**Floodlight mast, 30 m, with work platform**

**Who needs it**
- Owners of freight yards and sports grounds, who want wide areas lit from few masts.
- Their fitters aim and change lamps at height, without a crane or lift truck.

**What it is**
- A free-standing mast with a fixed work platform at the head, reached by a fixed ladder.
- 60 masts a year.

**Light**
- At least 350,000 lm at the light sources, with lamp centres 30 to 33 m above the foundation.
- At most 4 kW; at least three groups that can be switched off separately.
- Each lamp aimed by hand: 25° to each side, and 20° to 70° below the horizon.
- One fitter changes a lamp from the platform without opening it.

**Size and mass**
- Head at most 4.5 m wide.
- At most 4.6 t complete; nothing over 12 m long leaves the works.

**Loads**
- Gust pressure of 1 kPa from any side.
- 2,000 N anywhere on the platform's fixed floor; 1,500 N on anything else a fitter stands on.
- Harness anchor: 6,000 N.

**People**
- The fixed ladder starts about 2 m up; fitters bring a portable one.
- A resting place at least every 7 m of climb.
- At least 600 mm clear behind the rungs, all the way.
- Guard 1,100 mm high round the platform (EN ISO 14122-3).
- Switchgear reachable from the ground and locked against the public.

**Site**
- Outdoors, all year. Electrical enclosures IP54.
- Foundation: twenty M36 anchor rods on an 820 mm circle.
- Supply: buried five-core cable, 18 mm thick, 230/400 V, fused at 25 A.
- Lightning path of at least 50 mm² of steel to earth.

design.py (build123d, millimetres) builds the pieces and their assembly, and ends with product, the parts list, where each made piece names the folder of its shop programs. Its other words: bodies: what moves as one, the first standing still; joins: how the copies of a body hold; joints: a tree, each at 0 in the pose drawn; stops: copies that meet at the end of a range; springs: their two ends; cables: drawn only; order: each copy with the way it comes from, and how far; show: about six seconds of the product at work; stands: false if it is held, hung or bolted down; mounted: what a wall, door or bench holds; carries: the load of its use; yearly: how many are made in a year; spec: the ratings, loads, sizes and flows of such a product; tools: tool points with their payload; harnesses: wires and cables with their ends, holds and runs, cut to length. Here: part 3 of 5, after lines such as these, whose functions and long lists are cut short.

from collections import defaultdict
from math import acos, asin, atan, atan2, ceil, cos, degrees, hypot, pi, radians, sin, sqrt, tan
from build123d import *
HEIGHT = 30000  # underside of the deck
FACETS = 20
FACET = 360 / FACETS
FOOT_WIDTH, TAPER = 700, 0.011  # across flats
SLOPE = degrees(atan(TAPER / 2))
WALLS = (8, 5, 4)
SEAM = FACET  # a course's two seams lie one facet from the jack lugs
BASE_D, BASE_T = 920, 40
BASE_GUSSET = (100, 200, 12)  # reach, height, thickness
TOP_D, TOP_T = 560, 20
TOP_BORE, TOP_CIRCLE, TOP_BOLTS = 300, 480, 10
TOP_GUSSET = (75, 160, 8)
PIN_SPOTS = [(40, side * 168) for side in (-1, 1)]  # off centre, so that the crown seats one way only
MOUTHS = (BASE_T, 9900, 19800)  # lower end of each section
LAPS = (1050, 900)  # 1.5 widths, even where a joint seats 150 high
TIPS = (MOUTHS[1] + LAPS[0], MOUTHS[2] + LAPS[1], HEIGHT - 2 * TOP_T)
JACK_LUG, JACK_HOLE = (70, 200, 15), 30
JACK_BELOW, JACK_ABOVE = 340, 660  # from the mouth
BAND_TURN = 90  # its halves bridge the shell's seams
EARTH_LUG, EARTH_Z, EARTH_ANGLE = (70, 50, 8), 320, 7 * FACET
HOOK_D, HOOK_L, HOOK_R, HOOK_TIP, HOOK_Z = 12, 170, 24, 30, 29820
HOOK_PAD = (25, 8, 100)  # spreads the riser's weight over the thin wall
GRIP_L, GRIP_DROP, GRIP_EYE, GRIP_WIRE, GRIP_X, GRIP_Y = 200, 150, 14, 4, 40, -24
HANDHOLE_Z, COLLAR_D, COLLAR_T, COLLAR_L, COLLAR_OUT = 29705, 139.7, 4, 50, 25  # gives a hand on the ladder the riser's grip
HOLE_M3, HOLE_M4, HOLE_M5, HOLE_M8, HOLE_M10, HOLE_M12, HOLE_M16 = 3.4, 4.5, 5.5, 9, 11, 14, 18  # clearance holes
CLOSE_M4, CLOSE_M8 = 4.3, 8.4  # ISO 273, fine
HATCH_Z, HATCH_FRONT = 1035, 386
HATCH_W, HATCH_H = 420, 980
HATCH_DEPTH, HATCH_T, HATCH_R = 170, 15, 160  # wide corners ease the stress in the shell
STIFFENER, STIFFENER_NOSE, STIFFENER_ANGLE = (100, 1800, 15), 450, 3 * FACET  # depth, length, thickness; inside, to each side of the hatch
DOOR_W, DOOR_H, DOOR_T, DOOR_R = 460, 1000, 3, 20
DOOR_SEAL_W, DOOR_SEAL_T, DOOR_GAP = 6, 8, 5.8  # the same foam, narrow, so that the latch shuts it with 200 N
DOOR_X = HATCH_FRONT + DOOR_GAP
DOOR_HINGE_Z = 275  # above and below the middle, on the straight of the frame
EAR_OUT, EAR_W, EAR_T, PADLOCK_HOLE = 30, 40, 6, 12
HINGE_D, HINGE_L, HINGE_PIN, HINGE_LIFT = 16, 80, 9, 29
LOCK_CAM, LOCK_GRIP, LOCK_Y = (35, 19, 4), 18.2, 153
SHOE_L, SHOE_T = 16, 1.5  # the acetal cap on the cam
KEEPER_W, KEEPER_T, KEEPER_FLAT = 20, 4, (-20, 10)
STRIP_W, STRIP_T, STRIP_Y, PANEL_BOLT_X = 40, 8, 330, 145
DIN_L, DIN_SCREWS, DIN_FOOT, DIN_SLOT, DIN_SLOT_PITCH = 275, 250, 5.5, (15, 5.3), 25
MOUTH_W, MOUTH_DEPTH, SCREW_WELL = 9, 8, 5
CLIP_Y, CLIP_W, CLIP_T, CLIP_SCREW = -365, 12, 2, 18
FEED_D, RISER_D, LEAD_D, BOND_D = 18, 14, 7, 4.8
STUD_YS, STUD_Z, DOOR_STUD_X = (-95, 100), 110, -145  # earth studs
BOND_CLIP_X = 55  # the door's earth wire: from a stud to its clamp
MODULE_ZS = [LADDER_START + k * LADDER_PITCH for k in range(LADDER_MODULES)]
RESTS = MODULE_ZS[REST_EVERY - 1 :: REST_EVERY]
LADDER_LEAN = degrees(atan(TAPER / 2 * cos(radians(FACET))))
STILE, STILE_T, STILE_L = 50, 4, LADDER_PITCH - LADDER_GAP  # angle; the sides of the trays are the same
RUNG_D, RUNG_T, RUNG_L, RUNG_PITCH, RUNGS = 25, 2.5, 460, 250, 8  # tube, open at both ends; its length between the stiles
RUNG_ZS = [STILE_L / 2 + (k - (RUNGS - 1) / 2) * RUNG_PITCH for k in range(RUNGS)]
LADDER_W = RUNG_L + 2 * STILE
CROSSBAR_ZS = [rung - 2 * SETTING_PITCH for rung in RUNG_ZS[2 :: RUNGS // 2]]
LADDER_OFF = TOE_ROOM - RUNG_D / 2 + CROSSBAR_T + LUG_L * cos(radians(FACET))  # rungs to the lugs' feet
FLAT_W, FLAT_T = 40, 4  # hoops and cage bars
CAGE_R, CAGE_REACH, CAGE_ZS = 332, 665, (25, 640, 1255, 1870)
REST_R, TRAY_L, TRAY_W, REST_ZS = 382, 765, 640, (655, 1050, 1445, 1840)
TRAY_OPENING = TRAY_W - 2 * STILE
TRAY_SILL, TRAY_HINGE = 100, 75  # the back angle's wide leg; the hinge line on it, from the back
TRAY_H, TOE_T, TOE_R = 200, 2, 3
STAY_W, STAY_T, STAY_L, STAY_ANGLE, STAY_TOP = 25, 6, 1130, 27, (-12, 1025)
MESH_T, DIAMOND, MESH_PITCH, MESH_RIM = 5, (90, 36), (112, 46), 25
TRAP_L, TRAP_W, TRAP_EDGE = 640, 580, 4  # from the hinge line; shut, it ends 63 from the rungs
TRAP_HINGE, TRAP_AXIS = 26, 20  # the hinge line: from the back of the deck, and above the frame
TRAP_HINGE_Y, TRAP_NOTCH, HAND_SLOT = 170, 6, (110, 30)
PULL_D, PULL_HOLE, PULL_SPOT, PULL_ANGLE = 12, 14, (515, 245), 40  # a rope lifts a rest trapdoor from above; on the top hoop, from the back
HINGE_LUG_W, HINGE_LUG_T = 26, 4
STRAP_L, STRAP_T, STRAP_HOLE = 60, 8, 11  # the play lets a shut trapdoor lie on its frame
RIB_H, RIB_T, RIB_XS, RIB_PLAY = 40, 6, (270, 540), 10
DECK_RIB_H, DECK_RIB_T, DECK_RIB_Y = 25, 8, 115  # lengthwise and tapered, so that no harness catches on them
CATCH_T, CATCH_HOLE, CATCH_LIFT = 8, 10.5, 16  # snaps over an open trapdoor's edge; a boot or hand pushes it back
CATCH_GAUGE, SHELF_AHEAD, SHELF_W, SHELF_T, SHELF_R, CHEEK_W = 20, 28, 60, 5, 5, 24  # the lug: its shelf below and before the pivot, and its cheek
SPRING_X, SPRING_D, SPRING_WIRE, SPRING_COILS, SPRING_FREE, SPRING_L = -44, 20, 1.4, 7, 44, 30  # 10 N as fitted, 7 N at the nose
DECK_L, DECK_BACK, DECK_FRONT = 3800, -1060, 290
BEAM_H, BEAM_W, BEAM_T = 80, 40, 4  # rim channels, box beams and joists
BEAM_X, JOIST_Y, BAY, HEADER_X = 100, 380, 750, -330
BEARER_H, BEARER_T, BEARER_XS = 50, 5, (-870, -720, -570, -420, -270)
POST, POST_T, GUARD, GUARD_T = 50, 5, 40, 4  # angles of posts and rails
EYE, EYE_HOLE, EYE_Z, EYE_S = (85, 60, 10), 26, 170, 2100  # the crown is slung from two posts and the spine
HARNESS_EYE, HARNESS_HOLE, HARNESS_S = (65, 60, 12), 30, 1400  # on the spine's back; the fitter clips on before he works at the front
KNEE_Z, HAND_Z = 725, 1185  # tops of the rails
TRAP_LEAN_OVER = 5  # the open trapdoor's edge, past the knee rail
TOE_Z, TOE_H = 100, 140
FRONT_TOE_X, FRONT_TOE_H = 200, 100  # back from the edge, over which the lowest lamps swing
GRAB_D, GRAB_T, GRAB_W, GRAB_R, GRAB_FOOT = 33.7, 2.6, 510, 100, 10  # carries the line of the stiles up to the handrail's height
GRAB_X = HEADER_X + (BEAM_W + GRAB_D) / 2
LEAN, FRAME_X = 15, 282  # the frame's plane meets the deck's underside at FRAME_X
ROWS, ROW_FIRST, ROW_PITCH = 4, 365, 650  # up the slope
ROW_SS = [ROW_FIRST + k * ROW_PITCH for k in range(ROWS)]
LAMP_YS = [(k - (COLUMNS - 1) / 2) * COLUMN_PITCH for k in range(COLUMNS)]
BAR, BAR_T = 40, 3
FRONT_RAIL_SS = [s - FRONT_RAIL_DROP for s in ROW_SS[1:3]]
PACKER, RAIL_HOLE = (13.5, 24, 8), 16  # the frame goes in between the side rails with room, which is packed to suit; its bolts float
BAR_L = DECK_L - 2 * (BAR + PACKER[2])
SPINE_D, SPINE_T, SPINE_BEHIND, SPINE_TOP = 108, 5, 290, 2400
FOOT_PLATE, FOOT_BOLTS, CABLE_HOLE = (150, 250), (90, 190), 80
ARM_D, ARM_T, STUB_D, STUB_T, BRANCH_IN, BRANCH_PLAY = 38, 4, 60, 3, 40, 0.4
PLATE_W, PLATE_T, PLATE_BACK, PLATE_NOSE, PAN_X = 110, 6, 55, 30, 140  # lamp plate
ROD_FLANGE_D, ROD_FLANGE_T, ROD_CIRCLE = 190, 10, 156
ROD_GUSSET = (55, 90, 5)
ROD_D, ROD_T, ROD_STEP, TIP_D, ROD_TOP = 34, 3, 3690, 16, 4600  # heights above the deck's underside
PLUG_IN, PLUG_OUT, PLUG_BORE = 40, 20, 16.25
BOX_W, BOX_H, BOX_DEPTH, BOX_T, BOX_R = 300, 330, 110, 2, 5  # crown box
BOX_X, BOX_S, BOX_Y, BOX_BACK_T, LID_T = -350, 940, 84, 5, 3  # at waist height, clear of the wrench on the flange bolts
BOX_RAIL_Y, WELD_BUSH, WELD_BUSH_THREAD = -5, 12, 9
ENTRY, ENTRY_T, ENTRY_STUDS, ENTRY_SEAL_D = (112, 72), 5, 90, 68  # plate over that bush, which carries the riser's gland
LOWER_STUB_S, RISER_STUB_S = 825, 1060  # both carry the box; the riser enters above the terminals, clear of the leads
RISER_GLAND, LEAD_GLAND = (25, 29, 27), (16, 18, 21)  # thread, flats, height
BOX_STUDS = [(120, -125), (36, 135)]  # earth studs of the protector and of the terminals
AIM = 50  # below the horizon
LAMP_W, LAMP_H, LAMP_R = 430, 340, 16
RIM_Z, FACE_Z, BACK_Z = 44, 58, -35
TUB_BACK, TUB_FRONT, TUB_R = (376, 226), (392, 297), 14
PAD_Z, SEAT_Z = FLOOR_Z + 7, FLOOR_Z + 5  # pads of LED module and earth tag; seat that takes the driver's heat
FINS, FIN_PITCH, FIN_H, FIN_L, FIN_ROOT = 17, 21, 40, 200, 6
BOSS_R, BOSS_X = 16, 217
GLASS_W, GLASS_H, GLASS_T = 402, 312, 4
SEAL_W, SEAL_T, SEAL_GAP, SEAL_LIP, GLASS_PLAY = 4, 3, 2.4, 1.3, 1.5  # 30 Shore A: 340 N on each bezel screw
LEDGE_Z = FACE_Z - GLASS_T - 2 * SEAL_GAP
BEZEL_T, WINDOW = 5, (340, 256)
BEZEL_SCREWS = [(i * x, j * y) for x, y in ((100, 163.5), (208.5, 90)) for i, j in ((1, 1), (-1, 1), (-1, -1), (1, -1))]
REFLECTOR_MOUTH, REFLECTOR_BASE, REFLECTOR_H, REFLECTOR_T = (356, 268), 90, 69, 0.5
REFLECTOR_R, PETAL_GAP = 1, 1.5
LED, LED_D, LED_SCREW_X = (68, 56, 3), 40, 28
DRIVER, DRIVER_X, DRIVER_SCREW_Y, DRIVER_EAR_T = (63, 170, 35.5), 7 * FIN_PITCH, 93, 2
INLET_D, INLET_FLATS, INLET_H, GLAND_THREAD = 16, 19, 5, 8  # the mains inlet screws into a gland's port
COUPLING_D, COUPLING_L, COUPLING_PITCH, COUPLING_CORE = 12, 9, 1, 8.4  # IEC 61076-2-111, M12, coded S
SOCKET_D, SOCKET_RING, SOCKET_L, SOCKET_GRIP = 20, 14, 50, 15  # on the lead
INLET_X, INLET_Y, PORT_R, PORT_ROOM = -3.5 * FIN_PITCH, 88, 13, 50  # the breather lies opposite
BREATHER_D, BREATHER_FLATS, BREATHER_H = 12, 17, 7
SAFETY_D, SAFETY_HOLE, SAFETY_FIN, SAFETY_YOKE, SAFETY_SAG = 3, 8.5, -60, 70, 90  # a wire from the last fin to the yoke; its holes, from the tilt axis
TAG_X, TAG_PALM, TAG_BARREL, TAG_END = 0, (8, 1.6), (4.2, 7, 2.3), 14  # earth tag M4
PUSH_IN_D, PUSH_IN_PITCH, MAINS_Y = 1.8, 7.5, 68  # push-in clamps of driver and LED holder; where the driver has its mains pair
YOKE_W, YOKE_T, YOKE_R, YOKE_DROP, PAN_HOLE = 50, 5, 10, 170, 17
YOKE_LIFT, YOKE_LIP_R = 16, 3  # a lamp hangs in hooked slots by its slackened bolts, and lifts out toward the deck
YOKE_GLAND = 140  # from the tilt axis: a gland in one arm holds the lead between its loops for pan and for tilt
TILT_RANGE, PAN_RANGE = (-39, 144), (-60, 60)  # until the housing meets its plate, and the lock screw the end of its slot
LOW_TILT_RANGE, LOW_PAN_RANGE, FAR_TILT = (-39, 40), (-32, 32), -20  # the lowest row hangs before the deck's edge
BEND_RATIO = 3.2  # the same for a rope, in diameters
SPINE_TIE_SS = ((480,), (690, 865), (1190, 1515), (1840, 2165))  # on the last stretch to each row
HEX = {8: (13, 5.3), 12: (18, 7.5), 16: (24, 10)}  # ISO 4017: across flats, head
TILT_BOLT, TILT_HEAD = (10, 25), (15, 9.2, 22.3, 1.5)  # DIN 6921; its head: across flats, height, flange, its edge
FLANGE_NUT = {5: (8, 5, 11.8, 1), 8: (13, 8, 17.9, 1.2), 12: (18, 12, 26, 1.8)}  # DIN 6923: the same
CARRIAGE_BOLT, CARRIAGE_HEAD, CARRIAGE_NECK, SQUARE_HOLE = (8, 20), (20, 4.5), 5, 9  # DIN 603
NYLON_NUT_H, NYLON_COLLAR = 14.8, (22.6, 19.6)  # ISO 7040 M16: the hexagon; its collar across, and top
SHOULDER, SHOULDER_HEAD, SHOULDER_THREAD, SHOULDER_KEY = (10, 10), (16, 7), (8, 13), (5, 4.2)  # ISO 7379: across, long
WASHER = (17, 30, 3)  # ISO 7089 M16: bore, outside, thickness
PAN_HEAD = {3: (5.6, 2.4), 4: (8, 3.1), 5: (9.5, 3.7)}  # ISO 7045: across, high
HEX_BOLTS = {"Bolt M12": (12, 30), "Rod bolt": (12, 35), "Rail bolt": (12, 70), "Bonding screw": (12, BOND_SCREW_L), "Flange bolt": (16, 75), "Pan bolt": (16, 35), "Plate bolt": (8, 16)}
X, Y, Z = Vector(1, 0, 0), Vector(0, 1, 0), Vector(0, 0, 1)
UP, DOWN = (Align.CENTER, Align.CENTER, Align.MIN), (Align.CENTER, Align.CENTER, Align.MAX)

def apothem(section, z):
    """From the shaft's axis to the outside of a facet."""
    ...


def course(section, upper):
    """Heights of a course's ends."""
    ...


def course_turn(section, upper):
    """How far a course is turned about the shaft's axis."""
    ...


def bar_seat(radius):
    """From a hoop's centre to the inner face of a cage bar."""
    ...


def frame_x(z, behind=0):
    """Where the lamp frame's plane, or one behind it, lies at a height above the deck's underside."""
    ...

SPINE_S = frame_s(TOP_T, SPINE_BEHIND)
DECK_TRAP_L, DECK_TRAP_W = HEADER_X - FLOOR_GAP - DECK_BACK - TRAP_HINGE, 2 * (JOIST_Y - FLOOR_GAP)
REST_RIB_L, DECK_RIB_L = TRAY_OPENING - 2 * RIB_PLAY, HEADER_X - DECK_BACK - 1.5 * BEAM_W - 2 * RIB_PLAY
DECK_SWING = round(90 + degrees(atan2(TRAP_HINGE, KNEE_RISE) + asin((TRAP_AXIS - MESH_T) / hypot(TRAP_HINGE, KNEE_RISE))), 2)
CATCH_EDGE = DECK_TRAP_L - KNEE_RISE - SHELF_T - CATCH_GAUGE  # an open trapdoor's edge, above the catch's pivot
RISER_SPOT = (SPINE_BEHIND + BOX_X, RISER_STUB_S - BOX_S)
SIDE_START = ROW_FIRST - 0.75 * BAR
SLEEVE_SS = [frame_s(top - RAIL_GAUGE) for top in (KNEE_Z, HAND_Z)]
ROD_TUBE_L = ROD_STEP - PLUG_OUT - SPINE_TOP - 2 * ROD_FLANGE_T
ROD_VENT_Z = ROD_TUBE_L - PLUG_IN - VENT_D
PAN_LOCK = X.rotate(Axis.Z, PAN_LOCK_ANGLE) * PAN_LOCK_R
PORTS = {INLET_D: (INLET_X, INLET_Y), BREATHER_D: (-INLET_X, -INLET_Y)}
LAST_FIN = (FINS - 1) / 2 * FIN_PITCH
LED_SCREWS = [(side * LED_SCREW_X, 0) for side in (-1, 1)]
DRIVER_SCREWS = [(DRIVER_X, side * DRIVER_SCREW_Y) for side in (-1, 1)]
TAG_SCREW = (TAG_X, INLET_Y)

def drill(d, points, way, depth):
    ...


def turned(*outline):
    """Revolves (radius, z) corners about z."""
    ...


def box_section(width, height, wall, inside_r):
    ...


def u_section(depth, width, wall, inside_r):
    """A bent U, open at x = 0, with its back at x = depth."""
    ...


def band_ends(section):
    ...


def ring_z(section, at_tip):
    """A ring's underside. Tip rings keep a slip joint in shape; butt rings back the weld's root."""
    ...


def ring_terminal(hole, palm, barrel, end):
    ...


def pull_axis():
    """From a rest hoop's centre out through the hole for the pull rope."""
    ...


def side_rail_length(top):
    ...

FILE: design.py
def yoke_slot():
    """Up the arm along x from the tilt bolt's seat, and out through its edge at +y."""
    half = HOLE_M10 / 2
    with BuildSketch() as slot:
        Polygon((0, -half), (YOKE_LIFT + half, -half), (YOKE_LIFT + half, YOKE_W), (YOKE_LIFT - half, YOKE_W), (YOKE_LIFT - half, half), (0, half), align=None)
        fillet(slot.vertices().filter_by(lambda corner: corner.X > half), YOKE_LIP_R)
        Circle(half)
    return slot.sketch


def make_lamp_yoke():
    """The origin is on the tilt axis; its back lies at +x."""
    width = 2 * (BOSS_X + YOKE_T)
    with BuildPart() as yoke:
        extrude(Pos(-YOKE_W / 2, 0) * u_section(YOKE_DROP + YOKE_W / 2, width, YOKE_T, YOKE_R), YOKE_W / 2, both=True)
        fillet(yoke.edges().filter_by(Axis.Y).group_by(Axis.X)[0], YOKE_W / 2 - 1)
        extrude(Plane.XZ * yoke_slot(), width, both=True, mode=Mode.SUBTRACT)
        drill(SAFETY_HOLE, [(SAFETY_YOKE, -width / 2, 0)], Y, width)
        drill(LEAD_GLAND[0], [(YOKE_GLAND, 0, 0)], Y, width)  # M16 x 1.5, EN 60423
        drill(PAN_HOLE, [(0, 0, 0)], X, YOKE_DROP)
        with Locations((YOKE_DROP, PAN_LOCK.Y, -PAN_LOCK.X)):
            Box(2 * YOKE_T, SQUARE_HOLE, SQUARE_HOLE, mode=Mode.SUBTRACT)
    return yoke.part


def petal_layout(mouth, other_mouth):
    """A petal's rise in degrees, and its corners, measured up its slope from the base's edge."""
    run = (mouth - REFLECTOR_BASE) / 2
    side = [(PETAL_GAP, REFLECTOR_BASE / 2 - PETAL_GAP), (hypot(run, REFLECTOR_H), other_mouth / 2 - 2 * PETAL_GAP)]
    return degrees(atan2(REFLECTOR_H, run)), [(x, -y) for x, y in side] + side[::-1]


def petals(mouth, other_mouth):
    """The reflector's base with two opposite petals, bent up along x."""
    rise, corners = petal_layout(mouth, other_mouth)
    knee = X * REFLECTOR_BASE / 2
    shoulder, throat = knee + X.rotate(Axis.Z, rise) * PETAL_GAP, knee + Vector(-tan(radians(rise / 2)), 1) * REFLECTOR_T
    with BuildPart() as pair:
        with BuildSketch(Plane.XZ) as section:
            Polygon((0, 0), knee, shoulder, shoulder + Y.rotate(Axis.Z, rise) * REFLECTOR_T, throat, (0, REFLECTOR_T), align=None)
            for corner, radius in ((knee, REFLECTOR_R + REFLECTOR_T), (throat, REFLECTOR_R)):
                fillet(section.vertices().sort_by_distance(corner)[0], radius)
        extrude(amount=REFLECTOR_BASE / 2 - PETAL_GAP, both=True)
        with BuildSketch(Location(knee, (0, -rise, 0))):
            Polygon(*corners, align=None)
        extrude(amount=REFLECTOR_T)
        mirror(about=Plane.YZ)
    return pair.part


def make_lamp_reflector():
    with BuildPart() as reflector:
        add(petals(*REFLECTOR_MOUTH))
        add(petals(*reversed(REFLECTOR_MOUTH)), rotation=(0, 0, 90))
        Hole(LED_D / 2 + 2)
        with GridLocations(2 * LED_SCREW_X, 0, 2, 1):
            Hole(HOLE_M3 / 2)
    return reflector.part


def make_lamp_gasket():
    """One lies on each face of the glass; their lips keep its edge off the housing."""
    outside = (GLASS_W + 2 * SEAL_LIP, GLASS_H + 2 * SEAL_LIP)
    with BuildPart() as gasket:
        extrude(box_section(*outside, SEAL_W + SEAL_LIP, TUB_R - SEAL_W), SEAL_T)
        extrude(box_section(*outside, SEAL_LIP, TUB_R), SEAL_T + SEAL_LIP)
    return gasket.part


def make_lamp_glass():
    with BuildPart() as glass:
        with BuildSketch():
            RectangleRounded(GLASS_W, GLASS_H, TUB_R)
        extrude(amount=GLASS_T)
    return glass.part


def make_lamp_bezel():
    with BuildPart() as bezel:
        with BuildSketch():
            RectangleRounded(LAMP_W, LAMP_H, LAMP_R)
            RectangleRounded(*WINDOW, LAMP_R, mode=Mode.SUBTRACT)
        extrude(amount=BEZEL_T)
        with Locations(*BEZEL_SCREWS):
            Hole(HOLE_M4 / 2)
    return bezel.part


def make_led_module():
    with BuildPart() as module:
        Box(*LED, align=UP)
        Cylinder(LED_D / 2, LED[2] + 1, align=UP)
        with GridLocations(2 * LED_SCREW_X, 0, 2, 1):
            Hole(HOLE_M3 / 2)
        drill(PUSH_IN_D, [(LED[0] / 2, side * PUSH_IN_PITCH / 2, LED[2] / 2) for side in (-1, 1)], -X, MOUTH_DEPTH)
    return module.part


def make_led_driver():
    with BuildPart() as driver:
        Box(*DRIVER, align=UP)
        chamfer(driver.edges().filter_by(Axis.Y).group_by(Axis.Z)[-1], 3)
        Box(DRIVER[0] - 20, 2 * DRIVER_SCREW_Y + 13, DRIVER_EAR_T, align=UP)
        with GridLocations(0, 2 * DRIVER_SCREW_Y, 1, 2):
            Hole(HOLE_M4 / 2)
        drill(PUSH_IN_D, [(-DRIVER[0] / 2, y + side * PUSH_IN_PITCH / 2, DRIVER[2] / 2) for y in (0, MAINS_Y) for side in (-1, 1)], X, MOUTH_DEPTH)
    return driver.part


def cable_gland(d, flats, height, bore):
    neck, dome = 0.475 * d, 0.56 * flats
    with BuildPart() as gland:
        with BuildSketch():
            RegularPolygon(flats / 2, 6, major_radius=False)
        extrude(amount=3.5)
        with BuildSketch(Plane.XZ):  # thread, neck and dome nut
            Polygon((0, -GLAND_THREAD), (d / 2, -GLAND_THREAD), (d / 2, 0), (neck, 0), (neck, 5.5), (dome, 5.5), (dome, height - 6), (neck, height), (0, height), align=None)
        revolve(axis=Axis.Z)
        Hole(bore / 2)
    return gland.part


def make_lamp_inlet():
    """Its three pins stand in the bore, and their flying leads leave the far end"""
    with BuildPart() as inlet:
        with BuildSketch():
            RegularPolygon(INLET_FLATS / 2, 6, major_radius=False)
        extrude(amount=INLET_H)
        Cylinder(INLET_D / 2, GLAND_THREAD, align=DOWN)
        with Locations((0, 0, INLET_H)):
            Cylinder(COUPLING_D / 2, COUPLING_L, align=UP)
            Cylinder(COUPLING_CORE / 2, COUPLING_L, align=UP, mode=Mode.SUBTRACT)
    return inlet.part


def make_lead_socket():
    """Seats on the inlet's end, at z = 0; its ring turns on the body"""
    ring, body, mouth = SOCKET_D / 2, SOCKET_D / 2 - 1, 2 * COUPLING_PITCH - COUPLING_L
    inside = [(0, mouth), (COUPLING_CORE / 2 - 0.1, mouth), (COUPLING_CORE / 2 - 0.1, 0), (COUPLING_D / 2, 0), (COUPLING_D / 2, mouth)]
    end, neck = mouth + SOCKET_L, mouth + SOCKET_L - SOCKET_GRIP
    outside = [(ring, mouth), (ring, mouth + SOCKET_RING), (body, mouth + SOCKET_RING), (body, neck), (LEAD_D / 2 + 2, end)]
    return turned(*inside, *outside, (LEAD_D / 2, end), (LEAD_D / 2, neck), (0, neck))


def make_lamp_breather():
    """Its membrane lets the lamp breathe as it warms and cools, and keeps water out."""
    with BuildPart() as breather:
        with BuildSketch():
            RegularPolygon(BREATHER_FLATS / 2, 6, major_radius=False)
        extrude(amount=BREATHER_H / 2)
        Cylinder(BREATHER_FLATS / 2 - 0.5, BREATHER_H, align=UP)
        chamfer(breather.edges().sort_by(Axis.Z)[-1], 1)
        Cylinder(BREATHER_D / 2, GLAND_THREAD, align=DOWN)
        Cylinder(BREATHER_D / 4, GLAND_THREAD, align=DOWN, mode=Mode.SUBTRACT)
    return breather.part


def make_earth_tag():
    return ring_terminal(CLOSE_M4, TAG_PALM, TAG_BARREL, TAG_END)


# ---------------------------------------------------------------- pieces: fasteners
def make_hex_bolt(d, length):
    with BuildPart() as bolt:
        with BuildSketch():
            RegularPolygon(HEX[d][0] / 2, 6, major_radius=False)
        extrude(amount=HEX[d][1])
        Cylinder(d / 2, length, align=DOWN)
    return bolt.part


def make_nut(d, height):
    with BuildPart() as nut:
        with BuildSketch():
            RegularPolygon(HEX[d][0] / 2, 6, major_radius=False)
            Circle(d / 2, mode=Mode.SUBTRACT)
        extrude(amount=height)
    return nut.part


def flanged_hexagon(flats, height, flange, edge):
    # Teeth under the flange lock it
    with BuildPart() as hexagon:
        with BuildSketch():
            RegularPolygon(flats / 2, 6, major_radius=False)
        extrude(amount=height)
        add(turned((0, 0), (flange / 2, 0), (flange / 2, edge), (0, 3 * edge)))
    return hexagon.part


def make_tilt_bolt():
    d, length = TILT_BOLT
    with BuildPart() as bolt:
        add(flanged_hexagon(*TILT_HEAD))
        Cylinder(d / 2, length, align=DOWN)
    return bolt.part

def make_pan_lock_screw():
    """The yoke holds its square neck, so that one spanner sets the pan."""
    (d, length), (across, high) = CARRIAGE_BOLT, CARRIAGE_HEAD
    with BuildPart() as screw:
        with BuildSketch(Plane.XZ):
            with BuildLine():
                TangentArc((0, high), (across / 2, 0), tangent=(1, 0))
                Polyline((across / 2, 0), (d / 2, 0), (d / 2, -length), (0, -length), (0, high))
            make_face()
        revolve(axis=Axis.Z)
        Box(d + 0.1, d + 0.1, CARRIAGE_NECK, align=DOWN)
    return screw.part


def make_flange_nut(d):
    with BuildPart() as nut:
        add(flanged_hexagon(*FLANGE_NUT[d]))
        Hole(d / 2)
    return nut.part


def make_nylon_nut():
    with BuildPart() as nut:
        add(make_nut(16, NYLON_NUT_H))
        Cylinder(NYLON_COLLAR[0] / 2, NYLON_COLLAR[1], align=UP)
        chamfer(nut.edges().sort_by(Axis.Z)[-1], 1.7)
        Hole(16 / 2)
    return nut.part


def make_shoulder_screw():
    with BuildPart() as screw:
        Cylinder(SHOULDER_THREAD[0] / 2, SHOULDER_THREAD[1], align=DOWN)
        Cylinder(SHOULDER[0] / 2, SHOULDER[1], align=UP)
        with Locations((0, 0, SHOULDER[1])):
            Cylinder(SHOULDER_HEAD[0] / 2, SHOULDER_HEAD[1], align=UP)
        with BuildSketch(screw.faces().sort_by(Axis.Z)[-1]):
            RegularPolygon(SHOULDER_KEY[0] / 2, 6, major_radius=False)
        extrude(amount=-SHOULDER_KEY[1], mode=Mode.SUBTRACT)
    return screw.part


def make_washer(bore, outside, thickness):
    with BuildPart() as washer:
        Cylinder(outside / 2, thickness, align=UP)
        Hole(bore / 2)
    return washer.part


def make_pan_screw(d, length):
    across, high = PAN_HEAD[d]
    with BuildPart() as screw:
        Cylinder(across / 2, high, align=UP)
        chamfer(screw.edges().sort_by(Axis.Z)[-1], high / 2)
        Cylinder(d / 2, length, align=DOWN)
        with Locations((0, 0, high)), PolarLocations(0, 2, angular_range=180):
            Box(d, d / 5, high / 2, align=DOWN, mode=Mode.SUBTRACT)  # cross recess
    return screw.part


# ---------------------------------------------------------------- where each copy stands, how it is joined and when it goes in
places, bodies = defaultdict(list), {"mast": []}
joins, joints, stops, springs, cables, harnesses = [], [], [], [], [], []
MAST = Location()
DECK = Pos(0, 0, HEIGHT)
FRAME = Location((FRAME_X, 0, HEIGHT), (0, LEAN, 0))  # z up the slope


def at(origin, z=Z, x=None):
    return Plane(origin, x_dir=x, z_dir=z).location


def point(frame, *spot):
    return (frame * Pos(*spot)).position


def way(frame, direction):
    return point(frame, direction) - frame.position


PANEL = at((HATCH_FRONT - HATCH_DEPTH, 0, HATCH_Z), X, Y)  # the hatch frame's back, seen from the door
DOOR = at((DOOR_X, 0, HATCH_Z), X, Y)
BOX = FRAME * at((BOX_X, BOX_Y, BOX_S), Y, -X)  # the crown box's back, seen from its lid
BOX_FLOOR = at((0, -BOX_H / 2, BOX_BACK_T + BOX_DEPTH / 2), Y, X)  # in that frame, the underside of its floor


class Group:
    """Pieces that are put together aside, in a frame of their own."""

    def __init__(self, name, frame=MAST, body="mast"):
        self.name, self.frame, self.body, self.steps = name, frame, body, []

    def approach(self, come, travel, path):
        """From one side, or by a path of several moves."""
        return {"path": [way(self.frame, move) for move in path]} if path else {"from": way(self.frame, come), "travel": travel}

    def put(self, piece, spots, come=Z, travel=100, body=None, path=None, **how):
        """Copies of a piece that come in together; weld=, glue= and the like name what each is joined to."""
        spots = spots if isinstance(spots, list) else [spots]
        names = [f"{piece}-{len(places[piece]) + k + 1}" for k in range(len(spots))]
        places[piece] += [self.frame * spot for spot in spots]
        bodies.setdefault(body or self.body, []).extend(names)
        joins.extend([name, other, kind] for kind, others in how.items() for name in names for other in others)
        self.steps.append({"put": list(names), **self.approach(come, travel, path)})
        return names

    def take(self, group, come=Z, travel=100, path=None, **more):
        self.steps += [{"group": group.name, "steps": group.steps}, {"put": ["@" + group.name], **self.approach(come, travel, path), **more}]

    def strap(self, piece, spots, member):
        """Ties that are closed in place round a member."""
        names = self.put(piece, spots, tie=[member])
        self.steps[-1] = {"put": names, "in_place": "tied"}

    def bolt(self, piece, points, come, grip, well=0):
        """Bolts whose heads bear at the points, each with a locking nut beyond the grip, which may lie down a well."""
        d, length = HEX_BOLTS[piece]
        stack = {12: {"Flange nut M12": grip}, 16: {"Washer M16": grip, "Nylon nut M16": grip + WASHER[2]}}[d]
        for head in map(Vector, points):
            self.put(piece, at(head, come), come, length + 5)
            for other, depth in stack.items():
                self.put(other, at(head - come * depth, -come), -come, max(length - grip, well) + 5)


def weld(these, those):
    joins.extend([a, b, "weld"] for a, b in zip(these, those))


def radial(angle):
    return X.rotate(Axis.Z, angle)


def on_facet(section, angle, z):
    """On the middle of a facet, with x square to it."""
    return Rot(0, 0, angle) * Location((apothem(section, z), 0, z), (0, -SLOPE, 0))


def upright(thickness):
    """Stands a flat piece on edge, astride the xz plane."""
    return at((0, thickness / 2, 0), -Y, X)


def section_at(z):
    return sum(z >= mouth for mouth in MOUTHS[1:])


def ladder_frame(z):
    """The middle of a module's lower end; the rungs lie at x = 0."""
    return Location((-apothem(section_at(z), z) * cos(radians(FACET)), 0, z), (0, LADDER_LEAN, 0)) * Pos(-LADDER_OFF, 0, 0)


def ladder_lugs(z, level):
    """A crossbar's two lugs, on the facets beside the rearmost; they draw together as the shaft narrows."""
    y = apothem(section_at(z), z + level) * sin(radians(FACET))
    return [ladder_frame(z) * Location((LADDER_OFF, side * y, level), -side * FACET) * at((0, 0, 0), -X, Y * side) for side in (-1, 1)]


DOOR_HINGES = [Pos(DOOR_X - HINGE_D / 2, -(HATCH_W + HINGE_D) / 2, HATCH_Z + side * DOOR_HINGE_Z) for side in (-1, 1)]
FRAME_STUDS = [at((HATCH_T - HATCH_W / 2, y, STUD_Z), X, out) for y, out in zip(STUD_YS, (-Z, -Y))]  # a wire leaves a stud along x
CROWN_STUDS = [at((*spot, BOX_BACK_T), Z, out) for spot, out in zip(BOX_STUDS, (Y, -Y))]
BOND_CLIP = Location((BOND_CLIP_X, 0, 0), 90)  # seen from an earth stud
DOOR_EARTH = at((DOOR_STUD_X, STUD_YS[1], 0), -Z, -Y)
HANDHOLE = at((-apothem(2, HANDHOLE_Z) - COLLAR_OUT, 0, HANDHOLE_Z), -X, Y)  # the collar's outer end
SHELLS = (  # of each section: front and rear half of its lower course, and of its upper
    ("Hatch shell", "Foot shell", "Bottom tip shell", "Bottom tip shell"),
    ("Middle mouth shell", "Middle mouth shell", "Middle tip shell", "Middle tip shell"),
    ("Top mouth shell", "Top mouth shell", "Top tip shell", "Handhole shell"),
)


def hatch_frame():
    frame = Group("hatch frame", PANEL)
    right = frame.put("Hatch frame half", MAST)
    left = frame.put("Hatch frame half", Rot(0, 0, 180), -X, weld=right)
    frame.put("Mounting strip", [Pos(0, y, -STRIP_T) for y in (-STRIP_Y, STRIP_Y)], -Z, weld=left + right)
    frame.put("Lock keeper", Pos(HATCH_W / 2 - HATCH_T - KEEPER_W / 2, 0, HATCH_DEPTH + DOOR_GAP + DOOR_T - LOCK_GRIP + SHOE_T) * Rot(0, 0, 180), weld=right)
    frame.put("Padlock staple", Pos(HATCH_W / 2, 0, HATCH_DEPTH - EAR_T), weld=right)
    frame.put("Earth stud", FRAME_STUDS, weld=left)
    frame.put("Weld stud", FRAME_STUDS[1] * BOND_CLIP * Pos(CLIP_SCREW, 0, 0), weld=left)
    frame.put("Hinge pin half", [PANEL.inverse() * hinge for hinge in DOOR_HINGES], -X, weld=left)
    return frame, left + right


def shaft_section(section):
    """Two courses of two half shells, with all that they carry when they leave the works."""
    group = Group(f"shaft section {section + 1}")
    front, rear, front_tip, rear_tip = SHELLS[section]
    mouth, butt = course(section, False)
    low_turn, high_turn = course_turn(section, False), course_turn(section, True)
    flange = [] if section else group.put("Base flange", MAST)
    low = group.put(front, Location((0, 0, mouth), low_turn), radial(SEAM + low_turn), FOOT_WIDTH, weld=flange)
    if section == 0:
        for angle in (-STIFFENER_ANGLE, STIFFENER_ANGLE):
            inside = on_facet(0, angle, HATCH_Z) * Location((-WALLS[0], 0, 0), 180)
            group.put("Hatch stiffener", inside * upright(STIFFENER[2]), -radial(angle), weld=low)
    low += group.put(rear, Location((0, 0, mouth), low_turn + 180), -radial(SEAM + low_turn), FOOT_WIDTH, weld=flange + low)
    level = ("Bottom", "Middle", "Top")[section]
    rings = group.put(f"{level} butt ring", Pos(0, 0, ring_z(section, False)), weld=low)
    open_side = -radial(SEAM + high_turn)
    high = group.put(front_tip, Location((0, 0, butt), high_turn), weld=low + rings)
    if section < len(LAPS):
        rings += group.put(f"{level} tip ring", Pos(0, 0, ring_z(section, True)), open_side, FOOT_WIDTH, weld=high)
    else:
        pad = group.put("Hook pad", HOOK * Location((HOOK_PAD[1] / 2, 0, -HOOK_PAD[2] / 2), 90), -X, weld=high)
        group.put("Cable hook", HOOK, -X, weld=pad)
    high += group.put(rear_tip, Location((0, 0, butt), high_turn + 180), open_side, FOOT_WIDTH, weld=low + high + rings)

    def shell(angle, z):
        return [(high if z > butt else low)[cos(radians(angle - SEAM - course_turn(section, z > butt))) < 0]]

    if section == 0:
        angles = [k * FACET for k in range(FACETS)]
        gussets = group.put("Base gusset", [Rot(0, 0, a) * Pos(apothem(0, BASE_T), 0, BASE_T) * upright(BASE_GUSSET[2]) for a in angles], weld=flange)
        weld(gussets, [shell(a, 0)[0] for a in angles])
        frame, halves = hatch_frame()
        group.take(frame, X, 2 * HATCH_DEPTH)
        weld(halves, 2 * low[:1])
        lug = on_facet(0, EARTH_ANGLE, EARTH_Z) * upright(EARTH_LUG[2])
        group.put("Earth lug", lug, radial(EARTH_ANGLE), weld=shell(EARTH_ANGLE, EARTH_Z))
    for z in [m + JACK_ABOVE for m in MOUTHS[1:] if m == mouth] + [m - JACK_BELOW for m in MOUTHS[section + 1 : section + 2]]:
        for angle in (90, 270):
            group.put("Jack lug", on_facet(section, angle, z) * upright(JACK_LUG[2]), radial(angle), weld=shell(angle, z))
    for start in [z for z in MODULE_ZS if section_at(z) == section]:
        for height in CROSSBAR_ZS:
            lugs = group.put("Ladder lug", ladder_lugs(start, height), -X, weld=shell(180, start + height))
            group.put("Crossbar", ladder_frame(start) * Pos(0, 0, height), -X, weld=lugs)
    if section == 0:
        group.bolt("Bolt M12", [point(lug, EARTH_LUG[0] - EARTH_LUG[1] / 2, 0, EARTH_LUG[2])], way(lug, Z), EARTH_LUG[2])  # test joint of the earth electrode
    else:
        band = []
        for turn in (BAND_TURN, BAND_TURN + 180):
            band += group.put(f"{level} mouth band", Location((0, 0, band_ends(section)[0]), turn), radial(SEAM + turn), FOOT_WIDTH, weld=low + band)
    if section == 2:
        collar = group.put("Handhole collar", HANDHOLE * Pos(0, 0, -COLLAR_L), -X, weld=high[1:])
        group.put("Handhole rim", HANDHOLE, -X, weld=collar)
        top = group.put("Top flange", Pos(0, 0, TIPS[2]), weld=high)
        for angle in [k * 360 / TOP_BOLTS for k in range(TOP_BOLTS)]:
            group.put("Top gusset", Rot(0, 0, angle) * Location((apothem(2, TIPS[2]), 0, TIPS[2]), (180, 0, 0)) * upright(TOP_GUSSET[2]), radial(angle), weld=top + shell(angle, HEIGHT))
        group.put("Guide pin", [Pos(*spot, TIPS[2]) for spot in PIN_SPOTS], weld=top)
    return group, low, high


HOOK = on_facet(2, 0, HOOK_Z) * Pos(-WALLS[2] - HOOK_PAD[1], 0, 0)
GRIP = Pos(point(HOOK, GRIP_X - HOOK.position.X, 0, HOOK_D / 2))


def pivot_screws(group, seats, lug_t, *onward):
    """Shoulder screws whose shoulders stand on the seats, locked behind their lugs."""
    for seat in seats:
        group.put("Shoulder screw", seat, path=[way(seat, Z * GUARD), *onward])
        group.put("Flange nut M8", seat * at((0, 0, -lug_t), -Z, X), path=[way(seat, -Z * GUARD), *onward])


def hang_trapdoor(group, piece, name, seat, ribs, edge, swing, under, behind, path, **more):
    """Lugs for two hinges over seat, and for the catch behind the open door's edge; door and catch are screwed to them after galvanising."""
    hinges = [seat * at((0, side * TRAP_HINGE_Y, TRAP_AXIS), Y * -side, Z) for side in (-1, 1)]
    pivot = seat * Pos(edge[0] - SHELF_AHEAD, 0, TRAP_AXIS + edge[1] - CATCH_EDGE)
    group.put("Hinge lug", [hinge * Pos(-TRAP_AXIS, 0, -HINGE_LUG_T) for hinge in hinges], Z, TRAY_H, weld=under)
    lug = group.put("Catch lug", pivot, path=path, weld=behind)
    leaf = Group(name, group.frame * seat, name)
    door = leaf.put(piece, MAST)
    leaf.put(piece + " rib", ribs, -Z, weld=door)
    leaf.put("Hinge strap", [Pos(0, side * (TRAP_HINGE_Y - SHOULDER[1] / 2), TRAP_AXIS) * upright(STRAP_T) for side in (-1, 1)], weld=door)
    group.take(leaf, path=path, **more)
    pivot_screws(group, hinges, HINGE_LUG_T, *path)
    spring_seat = pivot * Pos(SPRING_X, 0, -CATCH_GAUGE)
    spring = group.put("Catch spring", spring_seat, path=path)
    catch = group.put("Trapdoor catch", pivot * upright(CATCH_T), path=path, body=f"{name} catch")
    pivot_screws(group, [pivot * at((0, -SHOULDER[1] / 2, 0), Y, X)], SHELF_T, *path)
    springs.append({"copy": spring[0], "from": ["mast", (group.frame * spring_seat).position], "to": [f"{name} catch", point(group.frame * spring_seat, 0, 0, SPRING_L)]})
    lifted = {f"{name} catch": CATCH_LIFT}  # by hand or boot only to shut the door: the rising door lifts the catch itself
    joints.append({"name": name, "type": "hinge", "on": "mast", "moves": name, "at": point(leaf.frame, 0, 0, TRAP_AXIS), "axis": -Y, "range": [0, swing], "after": lifted, "holds_by": catch + door})
    joints.append({"name": f"{name} catch", "type": "hinge", "on": "mast", "moves": f"{name} catch", "at": (group.frame * pivot).position, "axis": -Y, "range": [0, CATCH_LIFT]})
    stops.append({"joint": name, "at": swing, "between": door + (behind if swing > 90 else lug)})
    stops.extend({"joint": f"{name} catch", "at": end, "between": catch + lug} for end in (0, CATCH_LIFT))


def pull_rope(door, hole, top_hoop):
    """The rope runs along the side of the cage."""
    # Wire rope in a polyester sheath, with a swaged stop at each end
    centre, out = pull_axis().position, pull_axis().direction
    tail = route(hole, [(0, 0, 0), (0, 0, MESH_T + PULL_D)], PULL_D, door)
    head = route(top_hoop, [point(top_hoop.inverse() * hole, 0, 0, TRAY_H), centre + out * (REST_R - FLAT_W), centre + out * REST_R], PULL_D)
    cables.append({"d": PULL_D, "finish": "light grey rope", "through": tail + head[1:]})


def ladder_module(z):
    module = Group(f"ladder module {MODULE_ZS.index(z) + 1}", ladder_frame(z))
    back, side = -STILE / 2, LADDER_W / 2
    near = module.put("Stile", Location((back, -RUNG_L / 2, STILE_L), (180, 0, 0)))
    rungs = module.put("Rung", [at((0, -RUNG_L / 2 - STILE_T, level), Y) for level in RUNG_ZS], Y, weld=near)
    far = module.put("Stile", Pos(back, RUNG_L / 2, 0), Y, weld=rungs)
    if z not in RESTS:
        hoops = module.put("Cage hoop", [Pos(back, 0, level) for level in CAGE_ZS], -X, weld=near + far)
        centre = Pos(back - CAGE_REACH + bar_seat(CAGE_R), 0, CAGE_ZS[0] - FLAT_W / 2)
        module.put("Cage bar", [centre * Rot(0, 0, a) * Pos(0, bar_seat(CAGE_R) + FLAT_T / 2, 0) for a in (0, 90, 180)], Z, STILE_L, weld=hoops)
        return module
    hoops = module.put("Rest hoop", [Pos(back, 0, level) for level in REST_ZS], -X, weld=near + far)
    down, stays = (-Z).rotate(Axis.Y, STAY_ANGLE), []
    for sign, stile in ((-1, near), (1, far)):
        stays += module.put("Tray stay", at((STAY_TOP[0], sign * (side + STAY_T / 2), STAY_TOP[1]), down.cross(Y * sign), down), down, STAY_L + STILE, weld=stile)
    near_angle = module.put("Tray side angle", at((back - TRAY_L, -TRAY_OPENING / 2, STILE), X, -Y), -X, TRAY_L, weld=near + stays[:1])
    far_angle = module.put("Tray side angle", at((back, TRAY_OPENING / 2, STILE), -X, Y), -X, TRAY_L, weld=far + stays[1:])
    back_angle = module.put("Tray back angle", at((back - TRAY_L, -TRAY_OPENING / 2, STILE), Y, X), -X, TRAY_SILL + STILE, weld=near_angle + far_angle)
    board = module.put("Tray toe board", Location((back, 0, STILE), (0, 0, 180)), -X, TRAY_L + STILE, weld=near_angle + back_angle + stays[:1])
    board += module.put("Tray toe board", Location((back, 0, TRAY_H), (0, 180, 0)), -X, TRAY_L + STILE, weld=far_angle + back_angle + stays[1:])
    bar = module.put("Rest cage bar", Location((back - TRAY_L - FLAT_T / 2, 0, 0), (0, 0, 90)), Z, STILE_L, weld=back_angle + board + hoops)
    seat, name = Pos(back - TRAY_L + TRAY_HINGE, 0, STILE), f"rest trapdoor {RESTS.index(z) + 1}"
    ribs = [at((x, -REST_RIB_L / 2, -RIB_H / 2), Y, Z) for x in RIB_XS]
    down_the_cage = [Z * STILE, X * TRAY_L / 3, Z * STILE_L]
    on_edge = {"at": point(module.frame * seat, 0, 0, TRAP_AXIS), "axis": -Y, "angle": 60}
    # It opens to just short of its balance, so that it shuts by itself when its catch is pushed back from above
    hang_trapdoor(module, "Rest trapdoor", name, seat, ribs, (TRAP_AXIS - MESH_T, TRAP_L), 90, back_angle, bar, down_the_cage, turn=on_edge)
    pull_rope(name, module.frame * seat * Pos(*PULL_SPOT), module.frame * Pos(back, 0, REST_ZS[-1]))
    return module


def platform():
    deck = Group("platform", DECK)
    level, half, floor = BEAM_H / 2, DECK_L / 2, BEAM_H
    back, front, end = DECK_BACK + BEAM_W, DECK_FRONT - BEAM_W, DECK_L / 2 - BEAM_W
    disc = deck.put("Crown plate", Pos(0, 0, -TOP_T))
    beams = deck.put("Main beam", [at((x, -end, level), Y, -Z) for x in (-BEAM_X, BEAM_X)], weld=disc)
    lines = (-JOIST_Y - BAY, -JOIST_Y, JOIST_Y, JOIST_Y + BAY)
    middles = deck.put("Middle joist", [at((BEAM_W / 2 - BEAM_X, y, level), X, -Z) for y in lines], weld=beams)
    rears = deck.put("Rear joist", [at((back, y, level), X, -Z) for y in lines], weld=beams[:1])
    fronts = deck.put("Front joist", [at((BEAM_X + BEAM_W / 2, y, level), X, -Z) for y in lines], weld=beams[1:])
    header = deck.put("Hatch header", at((HEADER_X, BEAM_W / 2 - JOIST_Y, level), Y, -Z), weld=rears[1:3])
    back_rim = deck.put("Long channel", at((back, -end, level), Y, -Z), -X, weld=rears)
    front_rim = deck.put("Long channel", at((front, -end, level), Y, Z), X, weld=fronts + disc)
    ends = deck.put("End channel", [at((DECK_BACK, side * end, level), X, Z * -side) for side in (-1, 1)], weld=beams + back_rim + front_rim)
    for side, channel_end in zip((-1, 1), ends):
        corners = [Location((x, side * (end + BEAM_T), level), 90 * side) for x in (DECK_BACK + POST_T / 2, DECK_FRONT - POST_T / 2)]
        deck.put("Channel stiffener", [corner * upright(POST_T) for corner in corners], Y * side, weld=[channel_end])
        deck.put("Channel stiffener", Location((back - BEAM_T, side * (JOIST_Y + POST_T / 2), level), 180) * upright(POST_T), -X, weld=back_rim)
    bays = {-1.5: ends[:1] + rears[:1], -0.5: rears[:2], 0.5: rears[2:], 1.5: rears[3:] + ends[1:]}
    for k, sides in bays.items():
        y = k * BAY + (JOIST_Y if k > 0 else -JOIST_Y)
        bearers = deck.put("Floor bearer", [at((x, y - (BAY - BEAM_W) / 2, floor - BEARER_H / 2), Y, Z) for x in BEARER_XS], weld=sides)
        deck.put("Floor panel", Pos((DECK_BACK + DECK_FRONT) / 2, y, floor), weld=sides + bearers + beams + back_rim + front_rim)
    centre = deck.put("Centre floor", Pos(0, 0, floor), weld=header + front_rim + middles[1:3])
    panels = [f"Floor panel-{k + 1}" for k in range(len(bays))]
    deck.put("Front toe board", at((FRONT_TOE_X, 0, floor + MESH_T + FRONT_TOE_H / 2), -X, Y), weld=centre + panels)
    deck.put("Grab hoop", at((GRAB_X, 0, GRAB_FOOT), -X, Z), weld=header + centre)
    heels = [(DECK_BACK, -half, 0), (DECK_FRONT, -half, 90), (DECK_FRONT, half, 180), (DECK_BACK, half, 270), (DECK_BACK, -JOIST_Y, 270), (DECK_BACK, JOIST_Y, 0)]
    posts = deck.put("Guard post", [Location((x, y, floor), (0, 0, turn)) for x, y, turn in heels])
    weld(posts, 2 * ends[:1] + 2 * ends[1:] + 2 * back_rim)
    weld(deck.put("Lifting eye", [Pos(DECK_BACK + POST - EYE[1] / 2, side * (JOIST_Y + POST_T + EYE[2] / 2), EYE_Z) * upright(EYE[2]) for side in (-1, 1)], X), posts[4:])
    back_posts = posts[:1] + posts[3:]
    rails = deck.put("Back rail", [at((DECK_BACK, half, top), -Y, -X) for top in (KNEE_Z, HAND_Z)], -X, weld=back_posts)
    deck.put("Back toe board", at((DECK_BACK, 0, TOE_Z + TOE_H / 2), -X, Y), -X, weld=back_posts)
    for side, pair in ((-1, posts[:2]), (1, posts[2:4])):
        for piece, top, rail in zip(("Side knee rail", "Side handrail"), (KNEE_Z, HAND_Z), rails):
            deck.put(piece, at((DECK_BACK - GUARD + (side > 0) * side_rail_length(top), side * half, top), X * -side, Y * side), Y * side, weld=pair + [rail])
        deck.put("Side toe board", at(((DECK_BACK + DECK_FRONT) / 2, side * half, TOE_Z + TOE_H / 2), Y * side, X), Y * side, weld=pair)
    ribs = [Pos(BEAM_W - TRAP_HINGE + RIB_PLAY + DECK_RIB_L / 2, side * DECK_RIB_Y, 0) * upright(DECK_RIB_T) for side in (-1, 1)]
    seat, edge = Pos(DECK_BACK + TRAP_HINGE, 0, floor), (-TRAP_HINGE - TRAP_LEAN_OVER, DECK_TRAP_L)
    hang_trapdoor(deck, "Deck trapdoor", "deck trapdoor", seat, ribs, edge, DECK_SWING, back_rim, rails[:1], [Z * (HAND_Z - KNEE_Z) / 2])
    return deck


SPINE_CAP = DECK * Pos(frame_x(SPINE_TOP, SPINE_BEHIND), 0, SPINE_TOP)
LAMP_SEATS = [(y, s) for s in ROW_SS for y in LAMP_YS]
SPINE_TIES = ("First spine tie", "Second spine tie", "Third spine tie", "Fourth spine tie")


def lamp_frame():
    frame = Group("lamp frame", FRAME)
    spine = frame.put("Spine", Pos(-SPINE_BEHIND, 0, SPINE_S))
    frame.put("Spine foot", FRAME.inverse() * DECK, -Z, weld=spine)
    frame.put("Rod flange", FRAME.inverse() * SPINE_CAP, weld=spine)
    frame.put("Lifting eye", Location((-SPINE_BEHIND - SPINE_D / 2, 0, EYE_S), 180) * upright(EYE[2]), -X, weld=spine)
    frame.put("Harness eye", Location((-SPINE_BEHIND - SPINE_D / 2, 0, HARNESS_S), 180) * upright(HARNESS_EYE[2]), -X, weld=spine)
    stubs = frame.put("Box stub", [at((-SPINE_BEHIND, BRANCH_IN, s), Y) for s in (LOWER_STUB_S, RISER_STUB_S)], Y, weld=spine)
    arms = frame.put("Frame arm", [at((BRANCH_IN - SPINE_BEHIND, 0, s), X) for s in ROW_SS], X, weld=spine)
    bars = frame.put("Lamp bar", [at((0, 0, s), Y, X) for s in ROW_SS], X)
    weld(bars, arms)
    struts = frame.put("Front strut", [Pos(GUARD_T / 2, 0, s + BAR / 2) for s in ROW_SS[:2]])
    weld(struts, bars)
    rails = frame.put("Front rail", [at((-BAR / 2, -BAR_L / 2, s), Y, X) for s in FRONT_RAIL_SS])
    weld(rails, struts)
    for side in (-1, 1):
        tube = frame.put("Frame side", Pos(0, side * (BAR_L + BAR) / 2, SIDE_START), Y * side, weld=bars + rails)
        frame.put("Bolt sleeve", [at((0, side * BAR_L / 2, s), Y * side) for s in SLEEVE_SS], Y * side, weld=tube)
    weld(frame.put("Lamp plate", [Pos(0, y, s - BAR / 2 - PLATE_T) for y, s in LAMP_SEATS], X), [bar for bar in bars for _ in LAMP_YS])
    box = Group("crown box", BOX)
    back = box.put("Box back", MAST)
    box.put("Earth stud", CROWN_STUDS, weld=back)
    box.put("Weld stud", [Pos(*RISER_SPOT, BOX_BACK_T) * spot for spot in GridLocations(ENTRY_STUDS, 0, 2, 1)], weld=back)
    box.put("Weld bush", [Pos(side * DIN_SCREWS / 2, BOX_RAIL_Y, BOX_BACK_T) for side in (-1, 1)], weld=back)
    walls = box.put("Box floor", BOX_FLOOR, weld=back)
    for z, facing in ((BOX_BACK_T, Z), (BOX_BACK_T + BOX_DEPTH, -Z)):
        walls += box.put("Box wall", at((0, -BOX_H / 2, z), facing, Y), weld=back + walls)
    box.put("Box rim", Pos(0, 0, BOX_BACK_T + BOX_DEPTH), weld=walls)
    frame.take(box, Y)
    weld(stubs, 2 * back)
    return frame


def lightning_rod():
    rod = Group("lightning rod", SPINE_CAP * Pos(0, 0, 2 * ROD_FLANGE_T))
    flange = rod.put("Rod flange", Pos(0, 0, -ROD_FLANGE_T))
    tube = rod.put("Rod tube", MAST, weld=flange)
    for angle in range(0, 360, 90):
        rod.put("Rod gusset", Rot(0, 0, angle) * Pos(ROD_D / 2, 0, 0) * upright(ROD_GUSSET[2]), radial(angle), weld=flange + tube)
    plug = rod.put("Rod plug", Pos(0, 0, ROD_TUBE_L), weld=tube)
    rod.put("Rod tip", Pos(0, 0, ROD_TUBE_L - PLUG_IN), weld=plug)
    rod.put("Vent stopper", at(((ROD_T - ROD_D) / 2, 0, ROD_VENT_Z), -X), -X, press=tube)
    return rod


def route(frame, corners, d, body="mast"):
    """A rope's way along straight runs, with bends of just over three diameters."""
    corners = [point(frame, *corner) for corner in corners]
    runs = [(b - a).normalized() for a, b in zip(corners, corners[1:])]
    through = [[body, corners[0], runs[0]]]
    for corner, before, after in zip(corners[1:], runs, runs[1:]):
        if (back := BEND_RATIO * d * tan(radians(before.get_angle(after) / 2))) > 0.5:
            through += [[body, corner - before * back, before], [body, corner + after * back, after]]
    return through + [[body, corners[-1], runs[-1]]]


def wire_rope(d, through):
    # Each end has a swaged eye with a snap hook
    cables.append({"d": d, "finish": "stainless steel", "through": through})


INLET = at((INLET_X, INLET_Y, BACK_Z), -Z, X)  # in a lamp's frame
SOCKET = INLET * Pos(0, 0, INLET_H + COUPLING_L)


def yoke_frame(y, s):
    return FRAME * Pos(PAN_X, y, s - BAR / 2 - PLATE_T)


def beam_frame(y, s):
    return yoke_frame(y, s) * Location((0, 0, -YOKE_DROP), (0, AIM - LEAN, 0)) * at((0, 0, 0), X, Y)

def floodlight(crown, n, y, s):
    lamp = Group(f"floodlight {n}", beam_frame(y, s), f"lamp {n}")
    housing = lamp.put("Lamp housing", MAST)
    lamp.put("Lamp inlet", INLET, -Z, 60)
    lamp.put("Lamp breather", at((*PORTS[BREATHER_D], BACK_Z), -Z, X), -Z, 60)
    lamp.put("LED driver", Pos(DRIVER_X, 0, SEAT_Z))
    lamp.put("Driver screw", [Pos(*spot, SEAT_Z + DRIVER_EAR_T) for spot in DRIVER_SCREWS])
    lamp.put("Earth tag", Location((*TAG_SCREW, PAD_Z), 180))
    lamp.put("Screw M4", Pos(*TAG_SCREW, PAD_Z + TAG_PALM[1]))
    lamp.put("LED module", Pos(0, 0, PAD_Z))  # on a film of thermal paste, like the driver
    lamp.put("Lamp reflector", Pos(0, 0, PAD_Z + LED[2]))
    lamp.put("LED screw", [Pos(*spot, PAD_Z + LED[2] + REFLECTOR_T) for spot in LED_SCREWS])
    lamp.put("Lamp gasket", Pos(0, 0, LEDGE_Z))
    lamp.put("Lamp glass", Pos(0, 0, LEDGE_Z + SEAL_GAP))
    lamp.put("Lamp gasket", at((0, 0, FACE_Z), -Z, X))
    lamp.put("Lamp bezel", Pos(0, 0, FACE_Z))
    lamp.put("Bezel screw", [Pos(*spot, FACE_Z + BEZEL_T) for spot in BEZEL_SCREWS])
    hanger, slope = yoke_frame(y, s), way(FRAME, Z)
    yoke = crown.put("Lamp yoke", hanger * at((0, 0, -YOKE_DROP), -X, Z), way(FRAME, X), body=f"yoke {n}")
    crown.put("Pan bolt", hanger * at((0, 0, -YOKE_T), -Z, Y), -slope, 40, body=f"yoke {n}")
    crown.put("Nylon nut M16", hanger * Pos(0, 0, PLATE_T), slope, 30, body=f"yoke {n}")
    lock = crown.put("Pan lock screw", hanger * at(PAN_LOCK - Z * YOKE_T, -Z, Y), -slope, 30, body=f"yoke {n}")
    crown.put("Flange nut M8", hanger * Pos(PAN_LOCK + Z * PLATE_T), slope, 30, body=f"yoke {n}")
    crown.put("Yoke gland", hanger * at((0, BOSS_X + YOKE_T, YOKE_GLAND - YOKE_DROP), Y, X), Y, 2 * GLAND_THREAD, body=f"yoke {n}")
    crown.take(lamp, way(FRAME, X), 400)
    for side in (-1, 1):
        crown.put("Tilt bolt", lamp.frame * at(X * side * (BOSS_X + YOKE_T), X * side), Y * side, 30, body=lamp.body)
    crown.put("Lead socket", lamp.frame * SOCKET, path=[way(lamp.frame, -Z * FIN_H), way(FRAME, -X * SPINE_BEHIND)], body=lamp.body)
    on_fin, on_yoke = point(lamp.frame, LAST_FIN, 0, SAFETY_FIN), point(hanger, 0, BOSS_X + YOKE_T / 2, SAFETY_YOKE - YOKE_DROP)
    sag = point(hanger, -YOKE_W, BOSS_X + YOKE_W, SAFETY_YOKE - YOKE_DROP - SAFETY_SAG)
    wire_rope(SAFETY_D, [[lamp.body, on_fin, Y], [f"yoke {n}", sag, (X + Y).normalized()], [f"yoke {n}", on_yoke, -Y]])
    # Pan and tilt move only while their bolts are slack; tightened, they hold by friction
    lowest = s == ROW_FIRST
    swing = {"range": LOW_PAN_RANGE, "after": {f"tilt {n}": FAR_TILT}} if lowest else {"range": PAN_RANGE}
    stops.extend({"joint": f"pan {n}", "at": end, "between": lock + [f"Lamp plate-{n}"]} for end in PAN_RANGE if not lowest)
    joints.append({"name": f"pan {n}", "type": "hinge", "on": "mast", "moves": f"yoke {n}", "at": hanger.position, "axis": slope, "holds_by": yoke + [f"Lamp plate-{n}"], **swing})
    joints.append({"name": f"tilt {n}", "type": "hinge", "on": f"yoke {n}", "moves": f"lamp {n}", "at": lamp.frame.position, "axis": Y, "range": LOW_TILT_RANGE if lowest else TILT_RANGE, "holds_by": yoke + housing})


def crown():
    group = Group("crown")
    group.take(platform())
    group.take(lamp_frame(), Z, HAND_Z)
    group.bolt("Flange bolt", [(x * FOOT_BOLTS[0] / 2, y * FOOT_BOLTS[1] / 2, HEIGHT - TOP_T) for x in (-1, 1) for y in (-1, 1)], -Z, 2 * TOP_T, TOE_Z + TOE_H - TOP_T)  # the nuts come in over the toe boards
    for side in (-1, 1):
        heads = [point(FRAME, 0, side * BAR_L / 2, s) for s in SLEEVE_SS]
        group.put("Rail packer", [at(head + Y * side * BAR, Y * side) for head in heads], X)
        group.bolt("Rail bolt", heads, Y * -side, BAR + PACKER[2] + GUARD_T)
    group.take(lightning_rod())
    group.bolt("Rod bolt", [point(SPINE_CAP, radial(a) * (ROD_CIRCLE / 2) + Z * (2 * ROD_FLANGE_T)) for a in range(45, 360, 90)], Z, 2 * ROD_FLANGE_T)
    group.frame = BOX
    fit_crown_box(group)
    group.frame = MAST
    for n, seat in enumerate(LAMP_SEATS, 1):
        floodlight(group, n, *seat)
    for spine_tie, levels in zip(SPINE_TIES, SPINE_TIE_SS):
        group.strap(spine_tie, [FRAME * Pos(-SPINE_BEHIND, 0, s) for s in levels], "Spine-1")
    return group
